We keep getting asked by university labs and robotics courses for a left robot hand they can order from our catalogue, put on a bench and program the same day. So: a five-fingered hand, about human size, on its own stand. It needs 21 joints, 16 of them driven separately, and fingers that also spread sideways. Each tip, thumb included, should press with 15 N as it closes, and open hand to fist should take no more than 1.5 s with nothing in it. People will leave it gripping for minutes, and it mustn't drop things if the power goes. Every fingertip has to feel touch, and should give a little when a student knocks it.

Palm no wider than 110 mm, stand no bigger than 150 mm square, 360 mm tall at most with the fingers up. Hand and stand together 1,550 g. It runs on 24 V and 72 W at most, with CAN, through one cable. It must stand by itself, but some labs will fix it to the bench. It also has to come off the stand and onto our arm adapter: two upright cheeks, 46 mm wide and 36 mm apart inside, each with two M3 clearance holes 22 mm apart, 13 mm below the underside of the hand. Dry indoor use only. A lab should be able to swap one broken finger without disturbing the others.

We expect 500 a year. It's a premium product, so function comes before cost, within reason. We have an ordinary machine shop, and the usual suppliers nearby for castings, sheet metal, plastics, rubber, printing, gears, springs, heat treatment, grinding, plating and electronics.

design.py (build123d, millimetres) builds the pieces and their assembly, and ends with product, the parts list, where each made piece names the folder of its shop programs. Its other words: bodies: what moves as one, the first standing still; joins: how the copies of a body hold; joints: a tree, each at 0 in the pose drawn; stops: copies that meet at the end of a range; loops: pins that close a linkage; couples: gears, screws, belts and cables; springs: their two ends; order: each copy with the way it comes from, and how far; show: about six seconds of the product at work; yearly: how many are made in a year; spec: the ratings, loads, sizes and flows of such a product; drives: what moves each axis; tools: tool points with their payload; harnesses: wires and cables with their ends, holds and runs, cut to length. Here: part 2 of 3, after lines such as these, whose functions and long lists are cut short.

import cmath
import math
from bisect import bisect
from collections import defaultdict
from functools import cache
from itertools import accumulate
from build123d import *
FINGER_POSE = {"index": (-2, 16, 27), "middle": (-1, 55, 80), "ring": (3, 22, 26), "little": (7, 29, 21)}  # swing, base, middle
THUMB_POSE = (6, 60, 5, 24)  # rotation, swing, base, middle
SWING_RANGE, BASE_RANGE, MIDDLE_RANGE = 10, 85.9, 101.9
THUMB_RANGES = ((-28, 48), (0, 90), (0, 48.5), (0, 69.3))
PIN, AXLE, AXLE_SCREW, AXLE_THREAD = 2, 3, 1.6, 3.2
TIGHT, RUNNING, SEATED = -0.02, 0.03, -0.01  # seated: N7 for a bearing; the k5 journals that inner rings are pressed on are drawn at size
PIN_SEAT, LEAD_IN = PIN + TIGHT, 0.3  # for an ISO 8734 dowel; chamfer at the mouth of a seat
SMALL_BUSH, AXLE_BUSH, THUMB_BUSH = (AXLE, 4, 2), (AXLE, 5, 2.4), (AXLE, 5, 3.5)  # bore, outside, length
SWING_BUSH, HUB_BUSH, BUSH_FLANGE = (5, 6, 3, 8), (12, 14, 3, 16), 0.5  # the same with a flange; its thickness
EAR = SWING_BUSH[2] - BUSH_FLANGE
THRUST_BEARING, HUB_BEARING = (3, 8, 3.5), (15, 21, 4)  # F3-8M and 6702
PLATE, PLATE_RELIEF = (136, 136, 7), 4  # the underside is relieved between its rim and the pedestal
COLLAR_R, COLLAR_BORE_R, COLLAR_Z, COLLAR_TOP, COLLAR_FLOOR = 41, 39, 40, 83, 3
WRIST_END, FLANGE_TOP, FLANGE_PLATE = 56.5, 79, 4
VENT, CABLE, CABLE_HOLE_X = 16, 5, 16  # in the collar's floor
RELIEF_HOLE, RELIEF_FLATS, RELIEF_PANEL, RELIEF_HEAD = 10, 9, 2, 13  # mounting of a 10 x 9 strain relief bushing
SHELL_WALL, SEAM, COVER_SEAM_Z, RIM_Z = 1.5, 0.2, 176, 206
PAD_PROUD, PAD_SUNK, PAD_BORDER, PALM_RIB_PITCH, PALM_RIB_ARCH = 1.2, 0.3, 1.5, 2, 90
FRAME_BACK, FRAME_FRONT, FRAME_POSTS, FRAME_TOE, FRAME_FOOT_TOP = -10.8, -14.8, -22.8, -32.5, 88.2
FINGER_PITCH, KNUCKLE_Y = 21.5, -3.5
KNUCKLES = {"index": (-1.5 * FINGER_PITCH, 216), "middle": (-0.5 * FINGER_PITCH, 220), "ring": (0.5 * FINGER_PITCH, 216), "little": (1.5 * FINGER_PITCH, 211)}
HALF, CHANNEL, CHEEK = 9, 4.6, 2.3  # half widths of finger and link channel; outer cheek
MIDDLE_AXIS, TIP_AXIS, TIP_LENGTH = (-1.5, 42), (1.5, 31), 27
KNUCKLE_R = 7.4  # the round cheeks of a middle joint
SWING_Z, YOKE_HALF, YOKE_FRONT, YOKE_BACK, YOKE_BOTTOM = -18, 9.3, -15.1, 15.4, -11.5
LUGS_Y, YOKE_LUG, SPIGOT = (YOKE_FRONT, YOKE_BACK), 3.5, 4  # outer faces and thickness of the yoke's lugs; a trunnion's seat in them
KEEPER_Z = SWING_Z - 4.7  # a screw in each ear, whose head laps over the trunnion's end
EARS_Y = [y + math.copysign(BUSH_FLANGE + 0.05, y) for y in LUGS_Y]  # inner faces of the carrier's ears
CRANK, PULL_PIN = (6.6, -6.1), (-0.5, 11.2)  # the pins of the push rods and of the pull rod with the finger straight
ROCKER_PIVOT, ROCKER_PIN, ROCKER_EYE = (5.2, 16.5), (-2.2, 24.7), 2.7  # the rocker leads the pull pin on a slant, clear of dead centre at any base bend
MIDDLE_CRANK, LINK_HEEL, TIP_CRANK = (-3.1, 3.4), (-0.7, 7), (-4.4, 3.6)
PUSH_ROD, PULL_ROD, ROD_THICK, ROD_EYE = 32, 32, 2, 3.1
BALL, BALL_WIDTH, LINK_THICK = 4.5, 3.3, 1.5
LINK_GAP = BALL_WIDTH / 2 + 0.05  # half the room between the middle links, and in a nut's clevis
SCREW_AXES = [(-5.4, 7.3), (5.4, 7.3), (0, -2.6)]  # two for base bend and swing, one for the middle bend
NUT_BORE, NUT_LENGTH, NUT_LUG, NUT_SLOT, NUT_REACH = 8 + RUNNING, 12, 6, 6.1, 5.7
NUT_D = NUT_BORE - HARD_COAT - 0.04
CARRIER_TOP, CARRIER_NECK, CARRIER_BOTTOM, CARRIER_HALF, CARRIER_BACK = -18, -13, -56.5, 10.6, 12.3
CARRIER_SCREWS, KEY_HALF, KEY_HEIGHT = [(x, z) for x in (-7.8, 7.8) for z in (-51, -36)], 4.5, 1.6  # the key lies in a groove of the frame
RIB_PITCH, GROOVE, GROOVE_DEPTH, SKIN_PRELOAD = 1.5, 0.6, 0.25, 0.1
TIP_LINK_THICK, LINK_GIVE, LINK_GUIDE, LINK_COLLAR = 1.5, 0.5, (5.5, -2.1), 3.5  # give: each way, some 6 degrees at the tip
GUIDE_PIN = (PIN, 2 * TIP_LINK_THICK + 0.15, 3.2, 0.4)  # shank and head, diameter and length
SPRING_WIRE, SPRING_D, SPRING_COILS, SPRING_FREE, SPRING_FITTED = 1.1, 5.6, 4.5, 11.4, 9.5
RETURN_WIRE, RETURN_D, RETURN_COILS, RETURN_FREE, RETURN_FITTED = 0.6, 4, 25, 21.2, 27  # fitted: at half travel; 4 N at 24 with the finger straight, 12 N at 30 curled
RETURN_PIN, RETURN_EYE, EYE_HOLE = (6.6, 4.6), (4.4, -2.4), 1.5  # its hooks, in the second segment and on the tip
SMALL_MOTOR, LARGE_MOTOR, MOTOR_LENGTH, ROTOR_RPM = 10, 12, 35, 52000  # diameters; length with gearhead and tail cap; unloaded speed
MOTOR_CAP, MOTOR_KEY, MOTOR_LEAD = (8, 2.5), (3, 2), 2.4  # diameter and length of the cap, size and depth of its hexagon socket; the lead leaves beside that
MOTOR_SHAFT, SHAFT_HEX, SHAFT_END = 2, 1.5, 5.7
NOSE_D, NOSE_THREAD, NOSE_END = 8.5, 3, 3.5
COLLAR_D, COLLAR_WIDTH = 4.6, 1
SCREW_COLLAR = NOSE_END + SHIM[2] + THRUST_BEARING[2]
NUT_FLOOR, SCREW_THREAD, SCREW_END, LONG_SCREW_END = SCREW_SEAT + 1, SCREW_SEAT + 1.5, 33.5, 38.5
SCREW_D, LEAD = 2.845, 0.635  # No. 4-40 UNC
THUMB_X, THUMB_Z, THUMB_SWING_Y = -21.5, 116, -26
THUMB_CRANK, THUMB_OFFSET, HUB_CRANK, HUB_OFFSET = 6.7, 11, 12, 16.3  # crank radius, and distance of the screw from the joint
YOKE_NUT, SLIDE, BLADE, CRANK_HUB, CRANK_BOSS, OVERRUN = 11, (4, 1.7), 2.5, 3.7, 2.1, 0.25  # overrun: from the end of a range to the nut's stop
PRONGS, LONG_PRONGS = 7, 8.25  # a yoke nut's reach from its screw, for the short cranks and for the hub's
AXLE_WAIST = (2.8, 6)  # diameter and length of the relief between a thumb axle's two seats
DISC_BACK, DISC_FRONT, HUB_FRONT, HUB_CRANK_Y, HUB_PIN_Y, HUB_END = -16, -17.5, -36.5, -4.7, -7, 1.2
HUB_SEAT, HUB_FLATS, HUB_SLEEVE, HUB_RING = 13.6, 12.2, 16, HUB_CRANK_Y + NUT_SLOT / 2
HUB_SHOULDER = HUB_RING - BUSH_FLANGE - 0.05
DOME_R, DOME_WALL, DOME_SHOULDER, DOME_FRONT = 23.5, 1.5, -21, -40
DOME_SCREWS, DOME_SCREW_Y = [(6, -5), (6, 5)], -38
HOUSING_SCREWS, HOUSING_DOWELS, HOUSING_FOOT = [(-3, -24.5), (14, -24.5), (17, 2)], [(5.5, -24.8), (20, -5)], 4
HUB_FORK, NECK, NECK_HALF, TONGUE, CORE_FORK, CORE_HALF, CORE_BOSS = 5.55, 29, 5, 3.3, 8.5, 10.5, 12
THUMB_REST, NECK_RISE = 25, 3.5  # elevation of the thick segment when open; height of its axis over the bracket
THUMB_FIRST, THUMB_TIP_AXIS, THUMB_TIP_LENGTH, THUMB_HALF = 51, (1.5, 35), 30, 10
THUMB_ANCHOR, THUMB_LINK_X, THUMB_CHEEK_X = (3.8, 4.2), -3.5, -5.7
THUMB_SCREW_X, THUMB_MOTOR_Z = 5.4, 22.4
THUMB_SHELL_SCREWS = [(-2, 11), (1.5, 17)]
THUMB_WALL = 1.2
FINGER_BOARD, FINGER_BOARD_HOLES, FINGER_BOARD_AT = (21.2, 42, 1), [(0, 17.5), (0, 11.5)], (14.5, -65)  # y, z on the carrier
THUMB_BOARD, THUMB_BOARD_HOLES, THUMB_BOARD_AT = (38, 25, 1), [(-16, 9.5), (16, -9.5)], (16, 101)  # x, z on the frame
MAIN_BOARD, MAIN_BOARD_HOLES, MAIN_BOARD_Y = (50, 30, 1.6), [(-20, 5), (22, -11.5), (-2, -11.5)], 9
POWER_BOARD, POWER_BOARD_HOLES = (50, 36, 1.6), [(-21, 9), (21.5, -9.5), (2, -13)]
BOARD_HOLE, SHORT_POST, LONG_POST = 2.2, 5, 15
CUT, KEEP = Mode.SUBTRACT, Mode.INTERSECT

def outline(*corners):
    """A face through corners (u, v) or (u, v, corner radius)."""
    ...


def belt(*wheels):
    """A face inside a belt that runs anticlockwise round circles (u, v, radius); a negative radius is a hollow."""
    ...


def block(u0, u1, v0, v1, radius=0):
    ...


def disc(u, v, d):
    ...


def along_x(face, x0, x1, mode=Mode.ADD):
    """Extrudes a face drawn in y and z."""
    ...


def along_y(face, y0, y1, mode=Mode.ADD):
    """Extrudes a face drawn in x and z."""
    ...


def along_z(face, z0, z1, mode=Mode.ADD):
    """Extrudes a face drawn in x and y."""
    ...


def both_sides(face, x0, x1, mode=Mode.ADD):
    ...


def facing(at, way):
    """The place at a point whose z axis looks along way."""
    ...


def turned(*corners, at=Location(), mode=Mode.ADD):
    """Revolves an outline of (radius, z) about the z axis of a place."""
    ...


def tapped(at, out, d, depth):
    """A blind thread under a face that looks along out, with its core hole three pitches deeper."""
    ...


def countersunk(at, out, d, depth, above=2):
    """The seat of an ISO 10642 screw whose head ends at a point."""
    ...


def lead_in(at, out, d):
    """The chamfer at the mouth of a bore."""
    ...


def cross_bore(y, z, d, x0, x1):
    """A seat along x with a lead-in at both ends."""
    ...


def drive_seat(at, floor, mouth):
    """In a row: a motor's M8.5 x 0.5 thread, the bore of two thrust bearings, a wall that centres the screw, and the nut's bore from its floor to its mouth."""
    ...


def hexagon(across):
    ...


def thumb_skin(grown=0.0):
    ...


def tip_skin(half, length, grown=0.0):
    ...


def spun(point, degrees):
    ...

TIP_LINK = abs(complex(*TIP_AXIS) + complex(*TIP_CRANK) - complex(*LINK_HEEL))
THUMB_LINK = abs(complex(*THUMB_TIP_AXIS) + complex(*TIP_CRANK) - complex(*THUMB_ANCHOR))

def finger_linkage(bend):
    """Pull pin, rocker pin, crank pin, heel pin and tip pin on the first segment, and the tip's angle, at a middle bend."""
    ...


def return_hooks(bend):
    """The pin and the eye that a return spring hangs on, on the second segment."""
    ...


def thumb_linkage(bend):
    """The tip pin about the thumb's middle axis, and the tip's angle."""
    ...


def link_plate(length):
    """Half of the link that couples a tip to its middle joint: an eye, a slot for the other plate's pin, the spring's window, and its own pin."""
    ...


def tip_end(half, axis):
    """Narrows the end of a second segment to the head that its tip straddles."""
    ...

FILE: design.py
def make_second_segment():
    length, inner = TIP_AXIS[1], HALF - CHEEK - 0.1
    with BuildPart() as segment:
        along_x(outline((0, 0.1), (10.5, 0.1), (10.5, length - 0.1), (-1.6, length - 0.1), (-1.6, 7), (-4, 5.6), (-4, 5.1), (0, 4.2)), -HALF, HALF)
        along_z(block(-HALF, HALF, -15, 10.5, 4.5), -10, 50, KEEP)
        along_x(disc(0, 0, 8.6), -HALF, HALF, CUT)
        along_x(belt((2.4, -1.8, 5.3), (6, 6, 0), (0, 0, KNUCKLE_R)), -inner, inner)
        tip_end(HALF, TIP_AXIS)
        along_y(block(-CHANNEL, CHANNEL, -10, 50), -10, 4.6, CUT)
        along_y(block(-CHANNEL, CHANNEL, 2, length - 2, 2.1), -10, 8.8, CUT)
        along_y(block(-CHANNEL, CHANNEL, -2, 10, 2.1), -10, 5.6, CUT)
        along_y(block(-RETURN_D / 2 - 0.15, RETURN_D / 2 + 0.15, 10, 50), -10, 8.8, CUT)  # for the return spring and the tip's lug
        cross_bore(0, 0, SMALL_BUSH[1] + TIGHT, -inner, inner)
        along_x(disc(*MIDDLE_CRANK, AXLE + TIGHT), -HALF, HALF, CUT)
        along_x(disc(*RETURN_PIN, PIN_SEAT), -HALF, HALF, CUT)
    return segment.part


def cap_line(length):
    """Heel and toe of the flat on which a tip carries its sensor and cap."""
    return complex(-3, 7.8), complex(5.2, length)


def under_cap(length):
    heel, toe = cap_line(length)
    beyond = toe + (toe - heel) * 0.1
    return outline((-15, heel.imag), (heel.real, heel.imag, 2.1), (beyond.real, beyond.imag), (-15, beyond.imag))


def sensor_seat(length):
    heel, toe = cap_line(length)
    way = (toe - heel) / abs(toe - heel)
    middle = toe - way * 12
    return Plane((0, middle.real, middle.imag), x_dir=(1, 0, 0), z_dir=(0, -way.imag, way.real)).location


def tip_body(half, length):
    with BuildPart() as tip:
        along_x(belt((0, 0, 3.95), (3.95, 8, 0), (-9.3, 8, 0), (*TIP_CRANK, 2.1)), -12, 12)
        along_x(outline((0, 0.1), (12, 0.1), (12, 35), (-9, 35), (-9, 8)), -12, 12)
        add(tip_skin(half, length), mode=KEEP)
        along_x(under_cap(length), -12, 12, CUT)
        along_y(block(CHEEK - half, half - CHEEK, -10, 8.4, 2.1), -12, 6.6, CUT)
        along_y(block(0, 4.6, 0, length - 13, 2.1), -12, 5.5, CUT)  # way for the sensor's lead
        along_x(disc(0, 0, AXLE + TIGHT), -12, 12, CUT)
        along_x(disc(*TIP_CRANK, PIN_SEAT), -12, 12, CUT)
    return tip.part


def rib_grooves(z0, z1):
    count = int((z1 - z0) / RIB_PITCH) + 1
    return Sketch([block(-20, 20, z, z + GROOVE) for z in (z0 + k * RIB_PITCH for k in range(count))])


def tip_cap(half, length):
    """A skin about 1.5 thick, stretched over the tactile module and bonded round its rim."""
    with BuildPart() as grooves:
        along_x(rib_grooves(9.6, length - 3), -15, 15)
        add(tip_skin(half, length, -GROOVE_DEPTH), mode=CUT)
    with BuildPart() as cap:
        add(tip_skin(half, length))
        along_x(under_cap(length), -12, 12, KEEP)
        add(grooves.part, mode=CUT)
        add(sensor_seat(length) * Pos(0, 0, -SKIN_PRELOAD) * make_tactile_array(), mode=CUT)
    return cap.part


def make_fingertip():
    y, z = RETURN_EYE
    with BuildPart() as tip:
        add(tip_body(HALF, TIP_LENGTH))
        along_x(outline((y - 1.5, z - 1.5), (y + 1.5, z - 1.5), (y + 1.5, 0.1), (7, 0.1), (7, 3), (y - 1.5, 3)), -0.8, 0.8)  # lug for the return spring
        along_x(disc(y, z, EYE_HOLE), -1, 1, CUT)
    return tip.part


def make_fingertip_cap():
    return tip_cap(HALF, TIP_LENGTH)


def segment_pad(half, side, channel, wall=2):
    """A ribbed saddle that closes a segment's channel; side: its corners in y and z."""
    front, low, high = min(c[0] for c in side), min(c[1] for c in side), max(c[1] for c in side)
    with BuildPart() as grooves:
        along_x(rib_grooves(low + 1.6, high - 2), -15, 15)
        along_z(block(GROOVE_DEPTH - half, half - GROOVE_DEPTH, front + GROOVE_DEPTH, 15, 5 - GROOVE_DEPTH), low, high, CUT)
    with BuildPart() as pad:
        along_z(block(-half, half, front, 15, 5), low - 1, high + 1)
        along_x(outline(*side), -15, 15, KEEP)
        add(grooves.part, mode=CUT)
        along_z(block(-channel, channel, front + wall, 15, 1.5), low, high, CUT)
    return pad.part


def make_first_pad():
    return segment_pad(HALF, [(-10.2, 14.3), (-3.5, 15.75, 1.7), (-3.5, 34.5, 1.7), (-5.9, 35.7), (-10.2, 30.8)], CHANNEL, 1.6)


def make_second_pad():
    return segment_pad(HALF, [(-8.7, 11.2), (-4.6, 6.1), (-1.6, 7.8, 1.7), (-1.6, 24.4), (-5, 24.4), (-8.7, 22.5)], CHANNEL)


def axle(half):
    """Tapped at both ends for the pivot screws."""
    with BuildPart() as shaft:
        along_z(disc(0, 0, AXLE), -half, half)
        chamfer(shaft.edges().filter_by(GeomType.CIRCLE), 0.15)
        for side in (-1, 1):
            tapped((0, 0, side * half), (0, 0, side), AXLE_SCREW, AXLE_THREAD)
    return shaft.part


def make_knuckle_axle():
    return axle(HALF + 0.1)


# ======== Thumb
def make_thumb_axle():
    waist, half = AXLE_WAIST[0] / 2, AXLE_WAIST[1] / 2
    with BuildPart() as shaft:
        add(axle(CORE_BOSS + 0.1))
        turned((waist, LEAD_IN - half), (AXLE / 2, -half), (AXLE, -half), (AXLE, half), (AXLE / 2, half), (waist, half - LEAD_IN), mode=CUT)
    return shaft.part


def yoke_nut(tip):
    half, root = YOKE_NUT / 2, 2.1
    with BuildPart() as nut:
        along_z(disc(0, 0, NUT_D), -half, half)
        along_z(block(-NUT_LUG / 2, NUT_LUG / 2, -1, tip, 0.3), -half, half)
        along_z(block(-BLADE / 2 - 0.05, BLADE / 2 + 0.05, root, tip), -half, half, CUT)
        along_x(block(root, tip, -(SLIDE[0] + RUNNING) / 2, (SLIDE[0] + RUNNING) / 2), -5, 5, CUT)
        along_z(disc(0, 0, SCREW_D), -half, half, CUT)
        lead_in((0, 0, -half), (0, 0, -1), SCREW_D)
    return nut.part


def make_yoke_nut():
    return yoke_nut(PRONGS)


def make_long_yoke_nut():
    return yoke_nut(LONG_PRONGS)


def make_slide_block(stock=0.0):  # hardened, and ground on its flanks and faces
    half, thick = SLIDE[0] / 2, SLIDE[1]
    with BuildPart() as slider:
        along_z(block(-half - stock, half + stock, -half, half, 0.5 + 2 * stock), -stock, thick + stock)
        along_z(disc(0, 0, PIN + RUNNING), -stock, thick + stock, CUT)
    return slider.part


def drive_place(at, way, joint_side):
    return Plane(at, x_dir=Vector(joint_side).cross(Vector(way)), z_dir=way).location


def nut_room(crank, span):
    """From the joint to either end of a yoke nut's bore."""
    return crank * math.sin(math.radians(span[1] - span[0]) / 2) + YOKE_NUT / 2 + OVERRUN


# Each crank stands square to its screw in the middle of its joint's range.
ROTATION_MID, SWING_MID, BASE_MID, MIDDLE_MID = (sum(span) / 2 for span in THUMB_RANGES)
ROTATION_PIN, SWING_PIN = spun((0, -HUB_CRANK), ROTATION_MID), spun((0, -THUMB_CRANK), -SWING_MID)
BASE_PIN, MIDDLE_PIN = spun((0, -THUMB_CRANK), THUMB_REST + BASE_MID), spun((THUMB_CRANK, 0), -MIDDLE_MID)
ROTATION_ROOM, SWING_ROOM, BASE_ROOM, MIDDLE_ROOM = (round(nut_room(*pair), 1) for pair in zip((HUB_CRANK, *[THUMB_CRANK] * 3), THUMB_RANGES))
ROTATION_DRIVE = drive_place((ROTATION_ROOM + NUT_FLOOR, HUB_CRANK_Y, -HUB_OFFSET), (-1, 0, 0), (0, 0, 1))
SWING_DRIVE = drive_place((0, HUB_END, 0), (0, -1, 0), (-1, 0, 0))
BASE_DRIVE = drive_place((-THUMB_SCREW_X, THUMB_OFFSET, THUMB_MOTOR_Z), (0, 0, -1), (0, -1, 0))
MIDDLE_DRIVE = drive_place((THUMB_SCREW_X, THUMB_OFFSET, THUMB_FIRST - THUMB_MOTOR_Z), (0, 0, 1), (0, -1, 0))


def yoke_seat(at, joint, room, slot=PRONGS - 0.5):
    """A drive's seat with the slot for a yoke nut's lug; joint: how far the joint lies from the motor's face."""
    drive_seat(at, joint - room, joint + room)
    extrude(at * Pos(0, 0, joint) * belt((0, 0, NUT_SLOT / 2), (0, slot, NUT_SLOT / 2)), room, both=True, mode=CUT)


def crank_blade(pin, hub=CRANK_HUB):
    return belt((0, 0, hub - 0.05), (pin.real, pin.imag, CRANK_BOSS)) - disc(pin.real, pin.imag, PIN_SEAT)


def make_thumb_housing():
    face, slot, foot = ROTATION_DRIVE.position.X, 6.3, FRAME_BACK + HOUSING_FOOT
    low, high = -HUB_OFFSET - 5.7, slot - HUB_OFFSET
    with BuildPart() as housing:
        along_y(block(-ROTATION_ROOM, face, low, high), FRAME_BACK, HUB_RING + EAR)
        along_y(belt((0, 0, 8.2), (-10, high, 0), (10, high, 0)), HUB_RING, HUB_RING + EAR)
        along_y(outline((-6, low), (-6, low - 5.5, 3), (17, low - 5.5, 3), (17, low)), FRAME_BACK, foot)
        along_y(outline((13.5, high), (23, high), (23, 5, 5), (13.5, 5, 3)), FRAME_BACK, foot)
        along_y(disc(0, 0, HUB_BUSH[1] + TIGHT), HUB_RING, HUB_END, CUT)
        lead_in((0, HUB_RING, 0), (0, -1, 0), HUB_BUSH[1] + TIGHT)
        yoke_seat(ROTATION_DRIVE, face, ROTATION_ROOM, slot + 1)
        for spots, d in ((HOUSING_SCREWS, 2.2), (HOUSING_DOWELS, PIN + RUNNING)):
            for x, z in spots:
                along_y(disc(x, z, d), FRAME_BACK, foot, CUT)
    return housing.part


def make_hub_crank():  # its sleeve spaces the hub's two bearings
    flat = (HUB_FLATS + TIGHT) / 2
    with BuildPart() as crank:
        along_y(disc(0, 0, HUB_SLEEVE), FRAME_BACK, HUB_SHOULDER)
        along_y(crank_blade(ROTATION_PIN, HUB_SLEEVE / 2), HUB_CRANK_Y - BLADE / 2, HUB_CRANK_Y + BLADE / 2)
        along_y(disc(0, 0, HUB_SEAT + TIGHT) & block(-10, 10, -flat, flat), FRAME_BACK, HUB_SHOULDER, CUT)
        along_z(disc(0, HUB_PIN_Y, PIN_SEAT), 0, HUB_SLEEVE, CUT)
    return crank.part


def make_thumb_disc():
    ear, rim, edge = HUB_FORK + EAR, DOME_R - DOME_WALL - 0.05, -THUMB_OFFSET - 4.5
    front, seat, back = HUB_BEARING[0] / 2, HUB_SEAT / 2, HUB_BUSH[0] / 2
    with BuildPart() as hub:
        along_z(outline((8.2, DISC_FRONT), (edge, DISC_FRONT), (edge, THUMB_SWING_Y - 3, 4), (-6, HUB_FRONT), (8.2, HUB_FRONT)), -ear, ear)
        along_x(block(HUB_FRONT, 0, -ear, ear, 2), edge, 10, KEEP)
        turned((0, DISC_FRONT), (rim, DISC_FRONT), (rim, DISC_BACK), (9.4, DISC_BACK), (9.4, FRAME_FRONT - 0.3), (8.5, FRAME_FRONT - 0.3), (8.5, FRAME_FRONT), (front, FRAME_FRONT),
               (front, FRAME_BACK - LEAD_IN), (front - LEAD_IN, FRAME_BACK), (seat, FRAME_BACK), (seat, HUB_SHOULDER - 0.9), (back, HUB_SHOULDER - 0.1),
               (back, HUB_END - LEAD_IN), (back - LEAD_IN, HUB_END), (0, HUB_END), at=facing((0, 0, 0), (0, 1, 0)))
        for side in (-1, 1):
            along_y(block(-10, 10, side * HUB_FLATS / 2, side * 10), FRAME_BACK, HUB_END, CUT)
        along_y(block(-30, -6, -HUB_FORK, HUB_FORK), HUB_FRONT, DISC_FRONT, CUT)
        along_y(block(-30, edge, -9, 9, 2.5), DISC_FRONT, DISC_BACK, CUT)  # notch for the thumb's wires
        along_z(disc(0, HUB_PIN_Y, PIN_SEAT), 0, 10, CUT)
        yoke_seat(SWING_DRIVE, HUB_END - THUMB_SWING_Y, SWING_ROOM)
        along_z(disc(-THUMB_OFFSET, THUMB_SWING_Y, SWING_BUSH[1] + TIGHT), -ear, ear, CUT)
        for x, z in DOME_SCREWS:
            tapped((x, HUB_FRONT, z), (0, -1, 0), 2, 7)
    return hub.part


def dome_section(radius, front, back):
    """Half the section of a dome, in radius and y."""
    arc = Pos(0, DOME_SHOULDER) * Edge.make_ellipse(radius, DOME_SHOULDER - front, start_angle=270, end_angle=360)
    corners = [(radius, DOME_SHOULDER), (radius, back), (0, back), (0, front)]
    return Face(Wire([arc, *(Edge.make_line(p, q) for p, q in zip(corners, corners[1:]))]))


def make_thumb_dome():
    inside = DOME_R - DOME_WALL
    with BuildPart() as dome:
        revolve(dome_section(DOME_R, DOME_FRONT, DISC_BACK), Axis.Y)
        revolve(outline((0, DISC_BACK), (inside, DISC_BACK), (inside, -27, 10), (12, HUB_FRONT, 3), (0, HUB_FRONT)), Axis.Y, mode=CUT)
        revolve(block(18.7, DOME_R, DOME_FRONT, -31.8, 0.4), Axis.Y, mode=CUT)  # the seam round its crown is a turned notch
        along_y(block(-30, -3.4, -5.6, 5.6, 2.1), DOME_FRONT, DISC_BACK, CUT)
        for x, z in DOME_SCREWS:
            countersunk((x, DOME_SCREW_Y, z), (0, -1, 0), 2, 4)
    return dome.part


def make_thumb_bracket():
    half, hub, pin = NECK_HALF, CORE_FORK - 0.1, SWING_BUSH[0] + TIGHT
    with BuildPart() as bracket:
        along_z(belt((0, 0, CRANK_HUB), (TONGUE, 12, 0), (TONGUE, NECK + 6, 0), (-TONGUE, NECK + 6, 0), (-TONGUE, 12, 0)), -half, half + NECK_RISE)
        along_x(belt((-6, -half, 0), (16, -half, 0), (NECK, NECK_RISE, CRANK_HUB + 0.1), (15, half + 4, -4), (-6, half, 0)), -6, 6, KEEP)
        along_z(crank_blade(SWING_PIN), -BLADE / 2, BLADE / 2)
        along_x(disc(NECK, NECK_RISE, 2 * CRANK_HUB), -hub, hub)
        along_x(Pos(NECK, NECK_RISE) * crank_blade(BASE_PIN), -THUMB_SCREW_X - BLADE / 2, BLADE / 2 - THUMB_SCREW_X)
        along_z(disc(0, 0, pin), -half, half, CUT)
        lead_in((0, 0, half), (0, 0, 1), pin)
        cross_bore(NECK, NECK_RISE, AXLE + TIGHT, -hub, hub)
    return bracket.part


def make_thumb_core():  # only its round cheeks show
    floor, boss = 4.8, CORE_HALF - THUMB_SCREW_X
    inside, top = THUMB_SCREW_X - boss, THUMB_OFFSET + boss
    with BuildPart() as core:
        along_x(belt((0, 0, floor), (0, THUMB_FIRST, floor)), -CORE_HALF, CORE_HALF)
        along_x(disc(0, 0, 7.4), -CORE_BOSS, CORE_BOSS)
        along_x(disc(0, THUMB_FIRST, 16), -CORE_BOSS, CORE_BOSS)
        along_y(block(THUMB_CHEEK_X, CORE_FORK, THUMB_FIRST - MIDDLE_ROOM, 70, 2.1), -10, 10, CUT)
        along_y(block(-CORE_FORK, CORE_FORK, -15, BASE_ROOM, 2.1), -10, 10, CUT)
        for side, z0, z1 in ((-1, -BASE_ROOM, THUMB_MOTOR_Z), (1, THUMB_FIRST - THUMB_MOTOR_Z, THUMB_FIRST + MIDDLE_ROOM)):
            along_z(outline((side * inside, floor), (side * CORE_HALF, floor), (side * CORE_HALF, top, boss), (side * inside, top, boss)), z0, z1)
        along_x(block(0, floor, -floor, 0), -CORE_HALF, -CORE_FORK)
        along_x(block(0, floor, THUMB_FIRST, THUMB_FIRST + 8), CORE_FORK, CORE_HALF)
        along_y(block(-4.5, 4.5, 0, THUMB_FIRST), -10, 2.5, CUT)  # wire channel
        along_z(disc(-THUMB_SCREW_X, THUMB_OFFSET, SMALL_MOTOR + 0.3), THUMB_FIRST - 9, 70, CUT)  # lets the base motor pass
        for drive, z, room in ((BASE_DRIVE, 0, BASE_ROOM), (MIDDLE_DRIVE, THUMB_FIRST, MIDDLE_ROOM)):
            yoke_seat(drive, THUMB_MOTOR_Z, room)
            cross_bore(0, z, THUMB_BUSH[1] + TIGHT, -CORE_BOSS, CORE_BOSS)
        along_x(disc(THUMB_ANCHOR[0], THUMB_FIRST + THUMB_ANCHOR[1], PIN_SEAT), -CORE_BOSS, THUMB_LINK_X, CUT)
        for y, z in THUMB_SHELL_SCREWS:
            for side in (-1, 1):
                tapped((side * CORE_HALF, y, z), (side, 0, 0), 2, 3.6)
    return core.part


def thumb_pad_patch(margin=0.0):
    return outline((-16, 9 + margin), (-3 - margin, 15 + margin, 4), (-3 - margin, 37.5 - margin, 4), (-16, 37.5 - margin))


@cache
def thumb_cover():
    """Both shells of the thick segment in one."""
    with BuildPart() as room:
        add(thumb_skin(-THUMB_WALL))
        both_sides(block(-16, 4.5, 8, 20, 3), CORE_HALF, 20, CUT)
    with BuildPart() as cover:
        add(thumb_skin())
        add(room.part, mode=CUT)
        along_x(belt((0, 0, 5.2), (0, THUMB_FIRST, 5.2)), -CORE_HALF, CORE_HALF, CUT)
        along_x(belt((-15, 38.5, 0), (0, THUMB_FIRST, 8.3), (6.2, 70, 0), (-15, 70, 0)), -20, 20, CUT)
        along_x(outline((-15, -20), (5.5, -20), (5.5, 0), (-4, 7, 2.1), (-15, 7)), -CORE_FORK - 0.3, CORE_FORK + 0.3, CUT)
        along_x(disc(0, 0, 7.6), -20, 20, CUT)
        for y, z in THUMB_SHELL_SCREWS:
            for side in (-1, 1):
                countersunk((side * 12.6, y, z), (side, 0, 0), 2, 3)
    return cover.part


def thumb_shell(keep):
    with BuildPart() as shell:
        add(thumb_cover())
        split(bisect_by=Plane.YZ.offset(SEAM / 2 if keep == Keep.TOP else -SEAM / 2), keep=keep)
    return shell.part


def make_thumb_outer_shell():
    return thumb_shell(Keep.TOP)


def make_thumb_inner_shell():
    return thumb_shell(Keep.BOTTOM)


def make_thumb_first_pad():
    with BuildPart() as grooves:
        along_x(rib_grooves(14, 36), -20, 20)
        add(thumb_skin(PAD_PROUD - GROOVE_DEPTH), mode=CUT)
    with BuildPart() as pad:
        along_x(thumb_pad_patch(), -20, 20)
        add(thumb_skin(PAD_PROUD), mode=KEEP)
        add(thumb_skin(), mode=CUT)
        add(grooves.part, mode=CUT)
    return pad.part


def make_thumb_second_segment():
    length, channel, floor = THUMB_TIP_AXIS[1], THUMB_HALF - HALF + CHANNEL, 7.2
    hub, blade = (THUMB_CHEEK_X + 0.1, CORE_FORK - 0.1), THUMB_SCREW_X - BLADE / 2
    with BuildPart() as segment:
        along_x(outline((-1.6, 8.5), (4.5, 8.5), (4.5, 14.5), (10.3, 14.5), (10.3, length - 0.1), (-1.6, length - 0.1)), -THUMB_HALF, THUMB_HALF)
        along_z(block(-THUMB_HALF, THUMB_HALF, -15, 10.3, 4.5), -10, 50, KEEP)
        tip_end(THUMB_HALF, THUMB_TIP_AXIS)
        along_y(block(-channel, channel, 0, 50), -10, 4.5, CUT)
        along_y(block(-7.6, 7.6, 0, 27.3, 2.1), -10, floor, CUT)
        along_x(belt((0, 0, CRANK_HUB), (4.5, 7, 0), (4.5, 14.5, 0), (floor, 14.5, 0), (floor, 21, 0), (-1.6, 21, 0), (-4.5, 8, 0)), THUMB_LINK_X + SPRING_D / 2 + 0.3, blade)
        along_x(disc(0, 0, 6), *hub)
        along_x(crank_blade(MIDDLE_PIN), blade, blade + BLADE)
        cross_bore(0, 0, AXLE + TIGHT, *hub)
    return segment.part


def make_thumb_second_pad():
    return segment_pad(THUMB_HALF, [(-8.7, 12), (-1.6, 9.5), (-1.6, 28.7), (-5, 28.7), (-8.7, 26.8)], SPRING_D / 2 + 0.3 - THUMB_LINK_X)


def make_thumb_tip():
    return tip_body(THUMB_HALF, THUMB_TIP_LENGTH)


def make_thumb_cap():
    return tip_cap(THUMB_HALF, THUMB_TIP_LENGTH)


def make_thumb_link():
    return link_plate(THUMB_LINK)


# ======== Boards
def bare_board(size, holes):
    width, length, thick = size
    with BuildPart() as board:
        along_z(block(-width / 2, width / 2, -length / 2, length / 2), 0, thick)
        for x, y in holes:
            along_z(disc(x, y, BOARD_HOLE), 0, thick, CUT)
    return board.part


def make_finger_board():
    return bare_board(FINGER_BOARD, FINGER_BOARD_HOLES)


def make_thumb_board():
    return bare_board(THUMB_BOARD, THUMB_BOARD_HOLES)


def make_main_board():
    return bare_board(MAIN_BOARD, MAIN_BOARD_HOLES)


def make_power_board():
    return bare_board(POWER_BOARD, POWER_BOARD_HOLES)


# ======== Bought parts
def make_motor(d):
    bore, cap, tail = MOTOR_SHAFT / 2 + 0.02, MOTOR_CAP[0] / 2, MOTOR_CAP[1] - MOTOR_LENGTH
    with BuildPart() as motor:
        turned((0, -MOTOR_LENGTH), (cap, -MOTOR_LENGTH), (cap, tail), (d / 2, tail), (d / 2, 0), (NOSE_D / 2, 0), (NOSE_D / 2, NOSE_THREAD), (3.9, NOSE_THREAD),
               (3.9, NOSE_END), (3, NOSE_END), (3, NOSE_END - 0.4), (bore, NOSE_END - 0.4), (bore, -4), (0, -4))
        along_z(hexagon(MOTOR_KEY[0]), -MOTOR_LENGTH, MOTOR_KEY[1] - MOTOR_LENGTH, CUT)
    return motor.part


def make_motor_shaft():
    with BuildPart() as shaft:
        along_z(disc(0, 0, MOTOR_SHAFT), -3.95, NOSE_END - 0.1)
        with BuildSketch():
            RegularPolygon(SHAFT_HEX / 2, 6, major_radius=False)
        extrude(amount=SHAFT_END)
    return shaft.part


def raceway(radius, width):
    """Where a bearing's balls run in its inner ring."""
    return [(radius, width / 2 - 0.6), (radius - 0.25, width / 2 - 0.45), (radius - 0.25, width / 2 + 0.45), (radius, width / 2 + 0.6)]


def make_inner_ring(size):
    bore, outside, width = size
    land = (2 * bore + outside) / 6
    with BuildPart() as ring:
        turned((bore / 2, 0), (land, 0), *raceway(land, width), (land, width), (bore / 2, width))
    return ring.part


def make_outer_ring(size):
    """With its balls and shields."""
    bore, outside, width = size
    shield, race = (2 * bore + outside) / 6 + 0.02, (bore + 3 * outside) / 8
    with BuildPart() as ring:
        turned((shield, 0.2), (race, 0.2), (race, 0), (outside / 2, 0), (outside / 2, width), (race, width), (race, width - 0.2), (shield, width - 0.2),
               *reversed(raceway(shield, width)))
    return ring.part


def make_shaft_washer():
    bore, outside, _ = THRUST_BEARING
    with BuildPart() as washer:
        turned((bore / 2, 0), (outside / 2 - 0.1, 0), (outside / 2 - 0.1, 1.1), (bore / 2, 1.1))
    return washer.part


def make_housing_washer():
    """With the thrust bearing's balls and cage."""
    bore, outside, height = THRUST_BEARING
    with BuildPart() as washer:
        turned((bore / 2 + 0.1, 1.12), (outside / 2 - 0.2, 1.12), (outside / 2 - 0.2, height - 1.1), (outside / 2, height - 1.1), (outside / 2, height), (bore / 2 + 0.1, height))
    return washer.part


def make_strain_relief():
    neck, head, barb = RELIEF_HOLE / 2 - 0.1, RELIEF_HEAD / 2, -RELIEF_PANEL - 0.1
    with BuildPart() as bushing:
        turned((0, -8.4), (neck - 0.8, -8.4), (neck + 0.6, barb), (neck, barb), (neck, 0), (0, 0))
        along_z(block(-head, head, 0.1 - RELIEF_FLATS / 2, RELIEF_FLATS / 2 - 0.1), -10, 0, KEEP)
        turned((0, 0), (head, 0), (head, 5.6, 0.8), (0, 5.6))
        along_z(block(-10, 10, -5.7, 5.7), -10, 10, KEEP)
        along_z(disc(0, 0, CABLE), -10, 10, CUT)
        along_z(block(-head, head, -0.15, 0.15), -10, 0, CUT)
    return bushing.part


def make_ring(bore, outside, length):
    with BuildPart() as ring:
        turned((bore / 2, 0), (outside / 2, 0), (outside / 2, length), (bore / 2, length))
    return ring.part


def make_bush(bore, outside, length, flange=0):
    """It enters its seat with the chamfered end, at z = 0."""
    inside, wall = (bore + RUNNING) / 2, outside / 2
    head = [(wall, length - BUSH_FLANGE), (flange / 2, length - BUSH_FLANGE), (flange / 2, length)] if flange else [(wall, length)]
    with BuildPart() as bush:
        turned((inside + 0.1, 0), (wall - 0.15, 0), (wall, LEAD_IN), *head, (inside + 0.1, length), (inside, length - 0.1), (inside, 0.1))
    return bush.part


def make_ball():
    with BuildPart() as ball:
        Sphere(BALL / 2)
        Box(BALL + 1, BALL + 1, BALL_WIDTH, mode=KEEP)
        Hole((PIN + SEATED) / 2)
    return ball.part


def make_dowel(d, length):
    with BuildPart() as pin:
        along_z(disc(0, 0, d), 0, length)
        chamfer(pin.edges().filter_by(GeomType.CIRCLE), d / 10)
    return pin.part


def make_screw(d, length, head_d, head_height, key):
    """A socket screw; without a head height it is countersunk."""
    with BuildPart() as screw:
        head = [(d / 2, 0), (head_d / 2, 0), (head_d / 2, head_height, 0.3)] if head_height else [(d / 2, (d - head_d) / 2), (head_d / 2, 0)]
        turned((0, -length), (0.4 * d, -length), (d / 2, 0.1 * d - length), *head, (0, head_height))
        with BuildSketch(Plane.XY.offset(head_height)):
            RegularPolygon(key / 2, 6, major_radius=False)
        extrude(amount=-0.42 * d, mode=CUT)
    return screw.part

def make_standoff(length):
    with BuildPart() as post:
        with BuildSketch():
            RegularPolygon(2, 6, major_radius=False)
        extrude(amount=length)
        along_z(disc(0, 0, 2), -3, 0)
        along_z(disc(0, 0, 2), length - 4, length, CUT)
    return post.part


@cache
def make_tactile_array():
    """The film lies on the crown, its scanning board inside."""
    with BuildPart() as module:
        along_z(block(-4.8, 4.8, -7.2, 7.2, 2), 0, 7)
        along_x(disc(-4.5, -18.3, 48.8), -5, 5, KEEP)
        fillet(module.faces().sort_by(Axis.Z)[-1].edges(), 1.5)
    return module.part


# ======== Assembly
PLACES, BODIES = defaultdict(list), defaultdict(list, palm=[])
JOINS, JOINTS, LOOPS, COUPLES, SPRINGS, STOPS, DRIVES, TOOLS = ([] for _ in range(8))
ACROSS = Rot(0, 90, 0)  # turns z onto x
UP, DOWN, FRONT, BACK = [0, 0, 1], [0, 0, -1], [0, -1, 0], [0, 1, 0]


def point(frame, *xyz):
    return [round(v, 4) for v in (frame * Pos(*(xyz or (0, 0, 0)))).position]


def way(frame, *xyz):
    return [round(v, 6) for v in ((frame * Pos(*xyz)).position - frame.position).normalized()]


def on_side(frame, x, spot=0j, toward=None):
    """The place on a finger's side, at a point y + iz, with z across the finger and x toward a second point."""
    heading = 1 if toward is None else toward - spot
    return frame * Plane((x, spot.real, spot.imag), x_dir=(0, heading.real, heading.imag), z_dir=(1, 0, 0)).location


def moves(frame, *shifts):
    return [point(Location((0, 0, 0), frame.orientation), *shift) for shift in shifts]


def place(piece, body, where, *pressed_into, glued_to=None):
    PLACES[piece].append(where)
    copy = f"{piece}-{len(PLACES[piece])}"
    BODIES[body].append(copy)
    JOINS.extend([copy, other, "press"] for other in pressed_into)
    if glued_to:
        JOINS.append([copy, glued_to, "glue"])
    return copy


def step(copies, comes_from=None, travel=40, **more):
    return {"put": [copies] if isinstance(copies, str) else copies, **({"from": comes_from, "travel": travel} if comes_from else {}), **more}


def group(name, steps, comes_from, travel=60, **more):
    return [{"group": name, "steps": steps}, step("@" + name, comes_from, travel, **more)]


def screwed(piece, body, *places):
    return [step(place(piece, body, where), way(where, *UP), 20) for where in places]


def hinge(name, on, frame, axis=(1, 0, 0), span=None, now=0, **more):
    JOINTS.append({"name": name, "type": "hinge", "on": on, "moves": name, "at": point(frame), "axis": way(frame, *axis),
                   **({"range": [round(v - now, 2) for v in span]} if span else {}), **more})


def slide(name, on, frame, axis, **more):
    JOINTS.append({"name": name, "type": "slide", "on": on, "moves": name, "at": point(frame), "axis": way(frame, *axis), **more})


def bearing(kind, where, fixed, turning, seat, shaft):
    return [place(kind + " outer ring", fixed, where, *seat), place(kind + " inner ring", turning, where, *shaft)]


def screw_drive(name, body, housing, frame, motor, nut, spindle="Lead screw"):
    """A lead screw between two thrust bearings, and the gear motor that a hexagon key tightens on behind it: the motor's copies, and the steps."""
    on_screw, back = name + " screw", way(frame, *DOWN)
    unit = [place(motor, body, frame, glued_to=housing), place(motor + " shaft", on_screw, frame)]  # with threadlocker; the shaft's hexagon floats in the screw
    screw = place(spindle, on_screw, frame)
    seats = [frame * facing((0, 0, z), out) for z, out in ((SCREW_COLLAR, DOWN), (SCREW_COLLAR + COLLAR_WIDTH, UP))]
    rings = [step(bearing("F3-8M", seat, body, on_screw, [], [screw]), way(seat, *UP), 35) for seat in seats]
    hinge(on_screw, body, frame, UP)
    COUPLES.append({"follows": on_screw, "drive": name + " nut", "ratio": -360 / LEAD, "between": [screw, nut]})
    return unit, [*group(on_screw, [step(screw), *rings], back, 75), step(place("Shim", body, frame * Pos(0, 0, NOSE_END)), back, 45), step(unit, back, 50)]


def sprung_link(name, on, on_tip, piece, frame, length, **more):
    """The link from a pin at the frame's origin to a tip's crank, along x. Gives the steps that build it."""
    on_slider, (x, y), near = name + " give", LINK_GUIDE, (length - SPRING_FITTED) / 2
    halves = [(name, frame * Pos(0, 0, 0.05)), (on_slider, frame * Pos(length, 0, -0.05) * Rot(0, 180, 0))]
    plates = [place(piece, *half) for half in halves]
    pins = [step(place("Guide pin", body, at * facing((length - x, y, TIP_LINK_THICK - GUIDE_PIN[1]), DOWN), plate), way(at, *DOWN), 10) for (body, at), plate in zip(halves, plates)]
    spring = place("Tip spring", name, frame * Pos(near, 0, 0) * ACROSS)
    hinge(name, on, frame, UP)
    slide(on_slider, name, frame * Pos(length / 2, 0, 0), (1, 0, 0), range=[-LINK_GIVE, LINK_GIVE], **more)
    LOOPS.append({"between": [on_slider, on_tip], "at": point(frame, length, 0, 0), "axis": way(frame, *UP)})
    SPRINGS.append({"copy": spring, "from": [name, point(frame, near, 0, 0)], "to": [on_slider, point(frame, length - near, 0, 0)], "window": True})
    STOPS.extend({"joint": on_slider, "at": end, "between": [pins[1]["put"][0], plates[0]]} for end in (-LINK_GIVE, LINK_GIVE))
    return [step(plates[0]), step(plates[1], way(frame, *DOWN), 10), *pins, step(spring, way(frame, *UP), 10)]


def pivots(frame, half, outer, outer_body, inner, inner_body):
    """Two bushes in the inner segment and two headed pins in the outer one: their steps."""
    sides = [frame * Rot(0, side * 90, 0) for side in (-1, 1)]
    return ([step(place("Joint bush", inner_body, side * Pos(0, 0, half - CHEEK - 0.1 - SMALL_BUSH[2]), inner), way(side, *UP), 10) for side in sides],
            [step(place("Pivot pin", outer_body, side * Pos(0, 0, half), outer), way(side, *UP), 10) for side in sides])


def axle_bushes(kind, frame, start, body, segment):
    sides = [frame * Rot(0, side * 90, 0) for side in (-1, 1)]
    return [step(place(kind, body, side * Pos(0, 0, start), segment), way(side, *UP), 10) for side in sides]


def ear_bush(ear, body, holder, out):
    """A flanged bush that is drawn into an ear from its inner face."""
    return step(place("Swing bush", body, ear * Pos(0, 0, EAR) * Rot(180, 0, 0), holder), path=[*moves(ear, (0, 0, -EAR - 0.2)), out])


def axle_steps(kind, frame, half, body, *pressed_into):
    return [step(place(kind, body, frame * ACROSS, *pressed_into), way(frame, 1, 0, 0), 30),
            *screwed("Pivot screw", body, *(frame * Rot(0, side * 90, 0) * Pos(0, 0, half + 0.1) for side in (-1, 1)))]


def tip_unit(body, frame, piece, cap, length):
    seat = frame * sensor_seat(length)
    tip = place(piece, body, frame)
    sensor = place("Tactile array", body, seat, glued_to=tip)
    return tip, sensor, [step(tip), step(sensor, way(seat, *UP), 10), step(place(cap, body, frame, glued_to=tip), way(seat, *UP), 20)]


def finger(name):
    """Places one finger module; gives its steps, and what its wiring needs."""
    swing, base, bend = FINGER_POSE[name]
    pull_pin, rocker_pin, crank_pin, heel_pin, tip_pin, tip_angle = finger_linkage(bend)
    pivot, (hook, eye) = complex(*ROCKER_PIVOT), return_hooks(bend)
    module = Pos(KNUCKLES[name][0], KNUCKLE_Y, KNUCKLES[name][1])
    knuckle = module * Pos(0, 0, SWING_Z) * Rot(0, swing, 0) * Pos(0, 0, -SWING_Z)
    first = knuckle * Rot(base, 0, 0)
    second = first * Pos(0, *MIDDLE_AXIS) * Rot(bend, 0, 0)
    third = second * Pos(0, *TIP_AXIS) * Rot(tip_angle, 0, 0)
    on_yoke, on_first, on_second, on_tip, on_rocker, on_links, on_tip_link = (f"{name} {n}" for n in ("swing", "base", "middle", "tip", "rocker", "links", "tip link"))
    right, centred = way(knuckle, 1, 0, 0), {on_tip_link + " give": 0}

    hinge(on_yoke, "palm", module * Pos(0, 0, SWING_Z), BACK, (-SWING_RANGE, SWING_RANGE), swing)
    hinge(on_first, on_yoke, first, span=(0, BASE_RANGE), now=base, after=centred)
    hinge(on_second, on_first, second, span=(0, MIDDLE_RANGE), now=bend, after=centred)
    hinge(on_tip, on_second, third, span=(0, 79), now=tip_angle, after=centred)
    hinge(on_rocker, on_first, on_side(first, 0, pivot), UP)
    hinge(on_links, on_rocker, on_side(first, 0, rocker_pin), UP)
    LOOPS.append({"between": [on_links, on_second], "at": point(on_side(first, 0, crank_pin)), "axis": right})
    link_steps = sprung_link(on_tip_link, on_links, on_tip, "Tip link", on_side(first, 0, heel_pin, tip_pin), TIP_LINK, after={on_second: MIDDLE_RANGE / 2 - bend})

    carrier, yoke = place("Finger carrier", "palm", module), place("Knuckle yoke", on_yoke, knuckle)
    segment_1, segment_2 = place("First segment", on_first, first), place("Second segment", on_second, second)
    tip, sensor, tip_steps = tip_unit(on_tip, third, "Fingertip", "Fingertip cap", TIP_LENGTH)
    TOOLS.append({"on": tip, "at": point(third, 0, 0, TIP_LENGTH - 5), "payload_kg": 2})
    rocker = place("Rocker", on_rocker, on_side(first, 0, pivot, rocker_pin))
    links = [place("Middle link", on_links, on_side(first, x, rocker_pin, crank_pin)) for x in (-LINK_GAP - LINK_THICK, LINK_GAP)]
    middle_bushes, middle_pins = pivots(second, HALF, segment_1, on_first, segment_2, on_second)
    tip_bushes, tip_pins = pivots(third, HALF, tip, on_tip, segment_2, on_second)
    pull_dowel, rocker_dowel, heel_dowel = (place(piece, on_links, on_side(first, -3, pin), *links) for piece, pin in (("Pin 2x6", pull_pin), ("Pin 3x6", rocker_pin), ("Pin 2x6", heel_pin)))
    spring = place("Return spring", on_second, on_side(second, 0, (hook + eye) / 2, eye) * Pos(-RETURN_FITTED / 2 - RETURN_WIRE / 2, 0, 0) * ACROSS)
    SPRINGS.append({"copy": spring, "from": [on_second, point(on_side(second, 0, hook))], "to": [on_tip, point(on_side(second, 0, eye))]})
    crank_dowel = place("Pin 2x14", on_first, on_side(first, -7, complex(*CRANK)), segment_1)

    rods, nuts, drives, motors = [], [], [], []
    lowered = {"middle": (0, 0.45, -10), "little": (0.15, 0.15, -11)}.get(name, (0, 0.1, -12.5))
    aside = {yoke: moves(knuckle, lowered)[0]}  # the yoke hangs down the rods while the crank pin goes in
    for (x, y), role in zip(SCREW_AXES, ("left", "right", "front")):
        on_rod, on_nut = f"{name} {role} rod", f"{name} {role} nut"
        motor, spindle = ("Medium motor", "Lead screw") if x else ("Finger motor", "Long lead screw")
        piece, length, out, holder, dowel = ("Push rod", PUSH_ROD, 1, on_first, crank_dowel) if x else ("Pull rod", PULL_ROD, -1, on_links, pull_dowel)
        upper = on_side(first, x, complex(*CRANK) if x else pull_pin)
        top, low = upper.position, Vector(point(module, x, y + out * NUT_REACH, 0))
        low = Vector(low.X, low.Y, top.Z - math.sqrt(length ** 2 - (top.X - low.X) ** 2 - (top.Y - low.Y) ** 2))
        nut_at = Pos(low.X, low.Y - out * NUT_REACH, low.Z) * Rot(0, 0, 90 - 90 * out)
        nut = place("Nut", on_nut, nut_at)
        pin = place("Pin 2x6", on_nut, Pos(low) * ACROSS * Pos(0, 0, -3), nut)
        along = (low - top).normalized()
        rod = place(piece, on_rod, Plane(top, x_dir=along, z_dir=Vector(1, 0, 0) - along * along.X).location)
        balls = [place("Ball", holder, upper, dowel), place("Ball", on_nut, Pos(low) * ACROSS, pin)]
        if x * swing < 0:
            aside |= dict.fromkeys([rod, *balls], moves(knuckle, (-swing / 8, 0, 0))[0])
        slide(on_nut, "palm", nut_at, UP)
        JOINTS.append({"name": on_rod, "type": "ball", "on": on_nut, "moves": on_rod, "at": list(low), "axis": list(-along), "range": [-15, 15]})
        LOOPS.append({"between": [on_rod, holder], "type": "ball", "at": list(top)})
        unit, steps = screw_drive(f"{name} {role}", "palm", carrier, module * Pos(x, y, CARRIER_BOTTOM), motor, nut, spindle)
        rods.append(group(on_rod, [step(rod), step(balls, right, 10)], way(knuckle, *DOWN) if x else right, 45))
        nuts.append([step(nut, DOWN, 15), step(pin, [-1 if x < 0 else 1, 0, 0], 20)])
        drives += steps
        motors.append(unit)
    # The lever shortens where the tip's own does: to 3.7 mm (1.4 N m) in a fist of 70 and 85 degrees, and to 2.3 in a full curl.
    DRIVES.extend([{"joint": on_yoke, "by": motors[0], "rated": 1.2, "peak": 2.8, "speed": 113, "with": on_first},
                   {"joint": on_first, "by": motors[1], "rated": 2.4, "peak": 3.4, "speed": 74, "with": on_yoke},
                   {"joint": on_second, "by": motors[2], "rated": 1.7, "peak": 1.95, "speed": 114, "with": on_first}])

    lugs, ears = ([module * facing((0, y, SWING_Z), (0, y, 0)) for y in faces] for faces in (LUGS_Y, EARS_Y))
    board_at = module * Plane((0, *FINGER_BOARD_AT), x_dir=(-1, 0, 0), z_dir=(0, 1, 0)).location
    board = place("Finger board", "palm", board_at)
    steps = [step(segment_2), *middle_bushes, *tip_bushes, step(spring, way(second, *FRONT), 20), step(place("Pin 2x14", on_second, on_side(second, -7, hook), segment_2), right),
             *group(on_links, [step(links[0]), step([pull_dowel, rocker_dowel, heel_dowel], right, 10),
                               step(place("Link collar", on_links, on_side(first, -TIP_LINK_THICK - 0.1, heel_pin), heel_dowel), right, 10),
                               *group(on_tip_link, link_steps, right, 10), step(rocker, right, 10), *rods[2], step(links[1], right, 10)], way(second, *FRONT)),
             step(place("Pin 3x13", on_second, on_side(first, -6.5, crank_pin), segment_2), right),
             *group(on_tip, tip_steps, way(third, *UP)), *tip_pins,
             step(place("Pin 2x18", on_tip, on_side(first, -9, tip_pin), tip), right),
             *group(on_first, [step(segment_1), *axle_bushes("Knuckle bush", first, HALF - AXLE_BUSH[2], on_first, segment_1)], way(first, 0, 0.6, -0.8)), *middle_pins,
             step(place("Pin 3x13", on_first, on_side(first, -5.3, pivot), segment_1), right),
             step(yoke, way(knuckle, *DOWN), 60), *rods[0], *rods[1],
             step(crank_dowel, right, aside=aside),
             *axle_steps("Knuckle axle", knuckle, HALF, on_yoke, yoke), *nuts[0], *nuts[1], *nuts[2],
             *group(f"{name} carrier", [step(carrier), *(ear_bush(ear, "palm", carrier, [0, 0, 15]) for ear in ears)], DOWN),
             *(step(place("Trunnion", on_yoke, lug, yoke), way(lug, *UP), 10) for lug in lugs),
             *screwed("Pivot screw", "palm", *(module * facing((0, y + math.copysign(EAR, y), KEEPER_Z), (0, y, 0)) for y in EARS_Y)), *drives,
             step(board, BACK), *screwed("Screw M2x4", "palm", *(board_at * Pos(x, y, FINGER_BOARD[2]) for x, y in FINGER_BOARD_HOLES))]
    pads = [step(place("Second pad", on_second, second, glued_to=segment_2), way(second, *FRONT), 8),
            step(place("First pad", on_first, first, glued_to=segment_1), way(first, *FRONT), 8)]
    bolts = screwed("Screw M2x8", "palm", *(module * facing((x, FRAME_FRONT - KNUCKLE_Y, z), FRONT) for x, z in CARRIER_SCREWS))
    return {"steps": group(f"{name} finger", steps + pads, BACK, 90) + bolts, "frames": (module, knuckle, first, second, third), "board": board,
            "motors": [case for case, _ in motors], "sensor": sensor, "segments": (segment_1, segment_2)}


def yoke_drive(joint, body, housing, frame, motor, crank_body, crank, pin_at, rated, peak, speed, piece="Yoke nut", spindle="Lead screw"):
    """A screw drive whose slotted nut turns a crank. Gives its motor, and the steps of its nut, its crank pin with the slide blocks, and its screw and motor."""
    _, reach, along = (frame.inverse() * pin_at).position
    on_nut, nut_at = joint + " nut", frame * Pos(0, 0, along)
    nut, middle = place(piece, on_nut, nut_at), nut_at * Pos(0, reach, 0)
    slide(on_nut, body, nut_at, UP)
    crank_steps = [step(place("Pin 2x6", crank_body, middle * ACROSS * Pos(0, 0, -3), crank), way(frame, 1, 0, 0), 10)]
    for side, hand in ((-1, "left"), (1, "right")):
        on_block, at = f"{joint} {hand} block", middle * Rot(0, side * 90, 0) * Pos(0, 0, BLADE / 2 + 0.05)
        slide(on_block, on_nut, at, BACK)
        LOOPS.append({"between": [on_block, crank_body], "at": point(at), "axis": way(at, *UP)})
        crank_steps.append(step(place("Slide block", on_block, at), way(at, *UP), 10))
    unit, drive_steps = screw_drive(joint, body, housing, frame, motor, nut, spindle)
    DRIVES.append({"joint": joint, "by": unit, "rated": rated, "peak": peak, "speed": speed})
    return {"motor": unit[0], "nut": step(nut, way(frame, *UP), 30), "crank": crank_steps, "drive": drive_steps}


def thumb(frame_copy):
    """Places the thumb; gives the steps of its base and of its segments, and what its wiring needs."""
    rotation, swing, base, bend = THUMB_POSE
    tip_pin, tip_angle = thumb_linkage(bend)
    centre = Pos(THUMB_X, 0, THUMB_Z)
    hub = centre * Rot(0, rotation, 0)
    neck = hub * Pos(-THUMB_OFFSET, THUMB_SWING_Y, 0) * Rot(0, 0, 90 + swing)
    first = neck * Pos(0, NECK, NECK_RISE) * Rot(THUMB_REST + base - 90, 0, 0)
    knuckle = first * Pos(0, 0, THUMB_FIRST)
    second = knuckle * Rot(bend, 0, 0)
    third = second * Pos(0, *THUMB_TIP_AXIS) * Rot(tip_angle, 0, 0)
    on_hub, on_neck, on_first, on_second, on_tip, on_link = (f"thumb {n}" for n in ("rotation", "swing", "base", "middle", "tip", "link"))
    right, left, anchor, centred = way(neck, 1, 0, 0), way(neck, -1, 0, 0), complex(*THUMB_ANCHOR), {on_link + " give": 0}

    hinge(on_hub, "palm", hub * Pos(0, FRAME_BACK, 0), BACK, THUMB_RANGES[0], rotation)
    hinge(on_neck, on_hub, neck, UP, THUMB_RANGES[1], swing)
    hinge(on_first, on_neck, first, span=THUMB_RANGES[2], now=base)
    hinge(on_second, on_first, second, span=THUMB_RANGES[3], now=bend, after=centred)
    hinge(on_tip, on_second, third, span=(0, 72.2), now=tip_angle, after=centred)
    link_steps = sprung_link(on_link, on_first, on_tip, "Thumb link", on_side(knuckle, THUMB_LINK_X, anchor, tip_pin), THUMB_LINK)

    disc_copy, housing = place("Thumb disc", on_hub, hub), place("Thumb housing", "palm", centre)
    bracket, core = place("Thumb bracket", on_neck, neck), place("Thumb core", on_first, first)
    segment = place("Thumb second segment", on_second, second)
    tip, sensor, tip_steps = tip_unit(on_tip, third, "Thumb tip", "Thumb cap", THUMB_TIP_LENGTH)
    TOOLS.append({"on": tip, "at": point(third, 0, 0, THUMB_TIP_LENGTH - 5), "payload_kg": 1.8})
    crank = place("Hub crank", on_hub, hub, disc_copy)
    drives = turning, swinging, lifting, bending = (
        yoke_drive(on_hub, "palm", housing, centre * ROTATION_DRIVE, "Fast motor", on_hub, crank, hub * Pos(ROTATION_PIN.real, 0, ROTATION_PIN.imag), 2.7, 3.2, 112,
                   "Long yoke nut", "Long lead screw"),
        yoke_drive(on_neck, on_hub, disc_copy, hub * SWING_DRIVE, "Fast motor", on_neck, bracket, neck * Pos(SWING_PIN.real, SWING_PIN.imag), 1.6, 2, 188),
        yoke_drive(on_first, on_first, core, first * BASE_DRIVE, "Slow motor", on_neck, bracket, on_side(neck, 0, complex(NECK, NECK_RISE) + BASE_PIN), 2.1, 2.8, 41),
        yoke_drive(on_second, on_first, core, first * MIDDLE_DRIVE, "Slow motor", on_second, segment, on_side(second, 0, MIDDLE_PIN), 1.8, 2.8, 62))

    ears = [neck * facing((0, 0, side * HUB_FORK), (0, 0, side)) for side in (-1, 1)]
    base_unit = [step(bearing("6702", centre * facing((0, FRAME_FRONT, 0), BACK), "palm", on_hub, [frame_copy], [disc_copy]), BACK),
                 *(step(place("Pin 2x8", "palm", centre * facing((x, FRAME_FRONT, z), BACK), frame_copy), BACK) for x, z in HOUSING_DOWELS),
                 *group(on_hub, [step(disc_copy), *(ear_bush(ear, on_hub, disc_copy, *moves(hub, (-20, 0, 0))) for ear in ears), swinging["nut"],
                                 *group(on_neck, [step(bracket), *swinging["crank"], lifting["crank"][0]], way(hub, -1, 0, 0)),
                                 step(place("Pin 5x16", on_neck, neck * Pos(0, 0, -8), bracket), way(neck, *UP))], FRONT),
                 *group("thumb housing", [step(housing), step(place("Hub bush", "palm", centre * facing((0, HUB_RING + EAR, 0), FRONT), housing), FRONT),
                                          *group("hub crank", [step(crank), *turning["crank"], {**turning["nut"], "from": DOWN}], [-1, 0, 0]), *turning["drive"]], BACK),
                 *screwed("Screw M2x8", "palm", *(centre * facing((x, FRAME_BACK + HOUSING_FOOT, z), BACK) for x, z in HOUSING_SCREWS)),
                 step(place("Pin 2x3", on_hub, hub * Pos(0, HUB_PIN_Y, HUB_FLATS / 2 - 1.5), disc_copy, crank), way(hub, *UP), 10), *swinging["drive"],
                 step(place("Thumb dome", on_hub, hub), path=moves(hub, (0, -8, 0), (5, -7, 0), (35, -30, 0))),
                 *screwed("Sunk screw M2x8", on_hub, *(hub * facing((x, DOME_SCREW_Y, z), FRONT) for x, z in DOME_SCREWS))]

    tip_bushes, tip_pins = pivots(third, THUMB_HALF, tip, on_tip, segment, on_second)
    tip_dowel = place("Pin 2x20", on_tip, on_side(knuckle, -10, tip_pin), tip)
    shells = [place(piece, on_first, first) for piece in ("Thumb inner shell", "Thumb outer shell")]
    segments = [step(core), *axle_bushes("Thumb bush", first, CORE_BOSS - THUMB_BUSH[2], on_first, core), *axle_bushes("Thumb bush", knuckle, CORE_BOSS - THUMB_BUSH[2], on_first, core),
                lifting["nut"], *lifting["drive"], bending["nut"], *bending["drive"],
                *group(on_second, [step(segment), *tip_bushes, *bending["crank"],
                                   *group(on_link, link_steps, way(second, 0, -1, 1), 45, turn={"at": point(on_side(knuckle, 0, anchor)), "axis": right, "angle": 30}),
                                   *group(on_tip, tip_steps, way(third, *UP)), *tip_pins,
                                   step(place("Link collar", on_tip, on_side(knuckle, THUMB_LINK_X + 0.05, tip_pin), tip_dowel), way(second, *FRONT), 15),
                                   step(tip_dowel, right)], way(knuckle, *FRONT)),
                *axle_steps("Thumb axle", second, CORE_BOSS, on_second, segment),
                step(place("Pin 2x10", on_first, on_side(knuckle, -11.8, anchor), core), left),
                step(shells[0], left), step(shells[1], right),
                *screwed("Sunk screw M2x5", on_first, *(first * facing((side * 12.6, y, z), (side, 0, 0)) for side in (-1, 1) for y, z in THUMB_SHELL_SCREWS)),
                step(place("Thumb first pad", on_first, first, glued_to=shells[0]), way(first, *FRONT), 15),
                step(place("Thumb second pad", on_second, second, glued_to=segment), way(second, *FRONT), 10)]
    fitting = [*lifting["crank"][1:], *group("thumb", segments, way(first, *BACK)), *axle_steps("Thumb axle", first, CORE_BOSS, on_neck, bracket)]
    return {"base": base_unit, "segments": fitting, "frames": (centre, hub, neck, first, second, third), "motors": [drive["motor"] for drive in drives], "sensor": sensor,
            "links": (bracket, core, segment)}


def board_on_posts(piece, face, size, holes, post, length):
    """A board on standoffs that stand on a face."""
    return [*screwed(post, "palm", *(face * Pos(x, y) for x, y in holes)), step(place(piece, "palm", face * Pos(0, 0, length)), way(face, *UP), 20),
            *screwed("Screw M2x4", "palm", *(face * Pos(x, y, length + size[2]) for x, y in holes))]


POWER_FACE = Plane((0, 0, FLANGE_TOP - FLANGE_PLATE), x_dir=(-1, 0, 0), z_dir=DOWN).location
MAIN_FACE = Pos(0, MAIN_BOARD_Y, FLANGE_TOP)
THUMB_FACE = Plane((THUMB_BOARD_AT[0], FRAME_BACK, THUMB_BOARD_AT[1]), x_dir=(-1, 0, 0), z_dir=BACK).location
LUGS = [Pos(0, 0, COLLAR_Z) * Rot(0, 0, degrees) for degrees in (0, 180)]
for piece, z in (("Base plate", 0), ("Pedestal", PLATE[2]), ("Collar", COLLAR_Z), ("Wrist flange", WRIST_END), ("Palm frame", 0), ("Palm shell", 0), ("Knuckle cover", 0), ("Back shell", 0)):
    place(piece, "palm", Pos(0, 0, z))
FINGERS = {name: finger(name) for name in KNUCKLES}
THUMB = thumb("Palm frame-1")
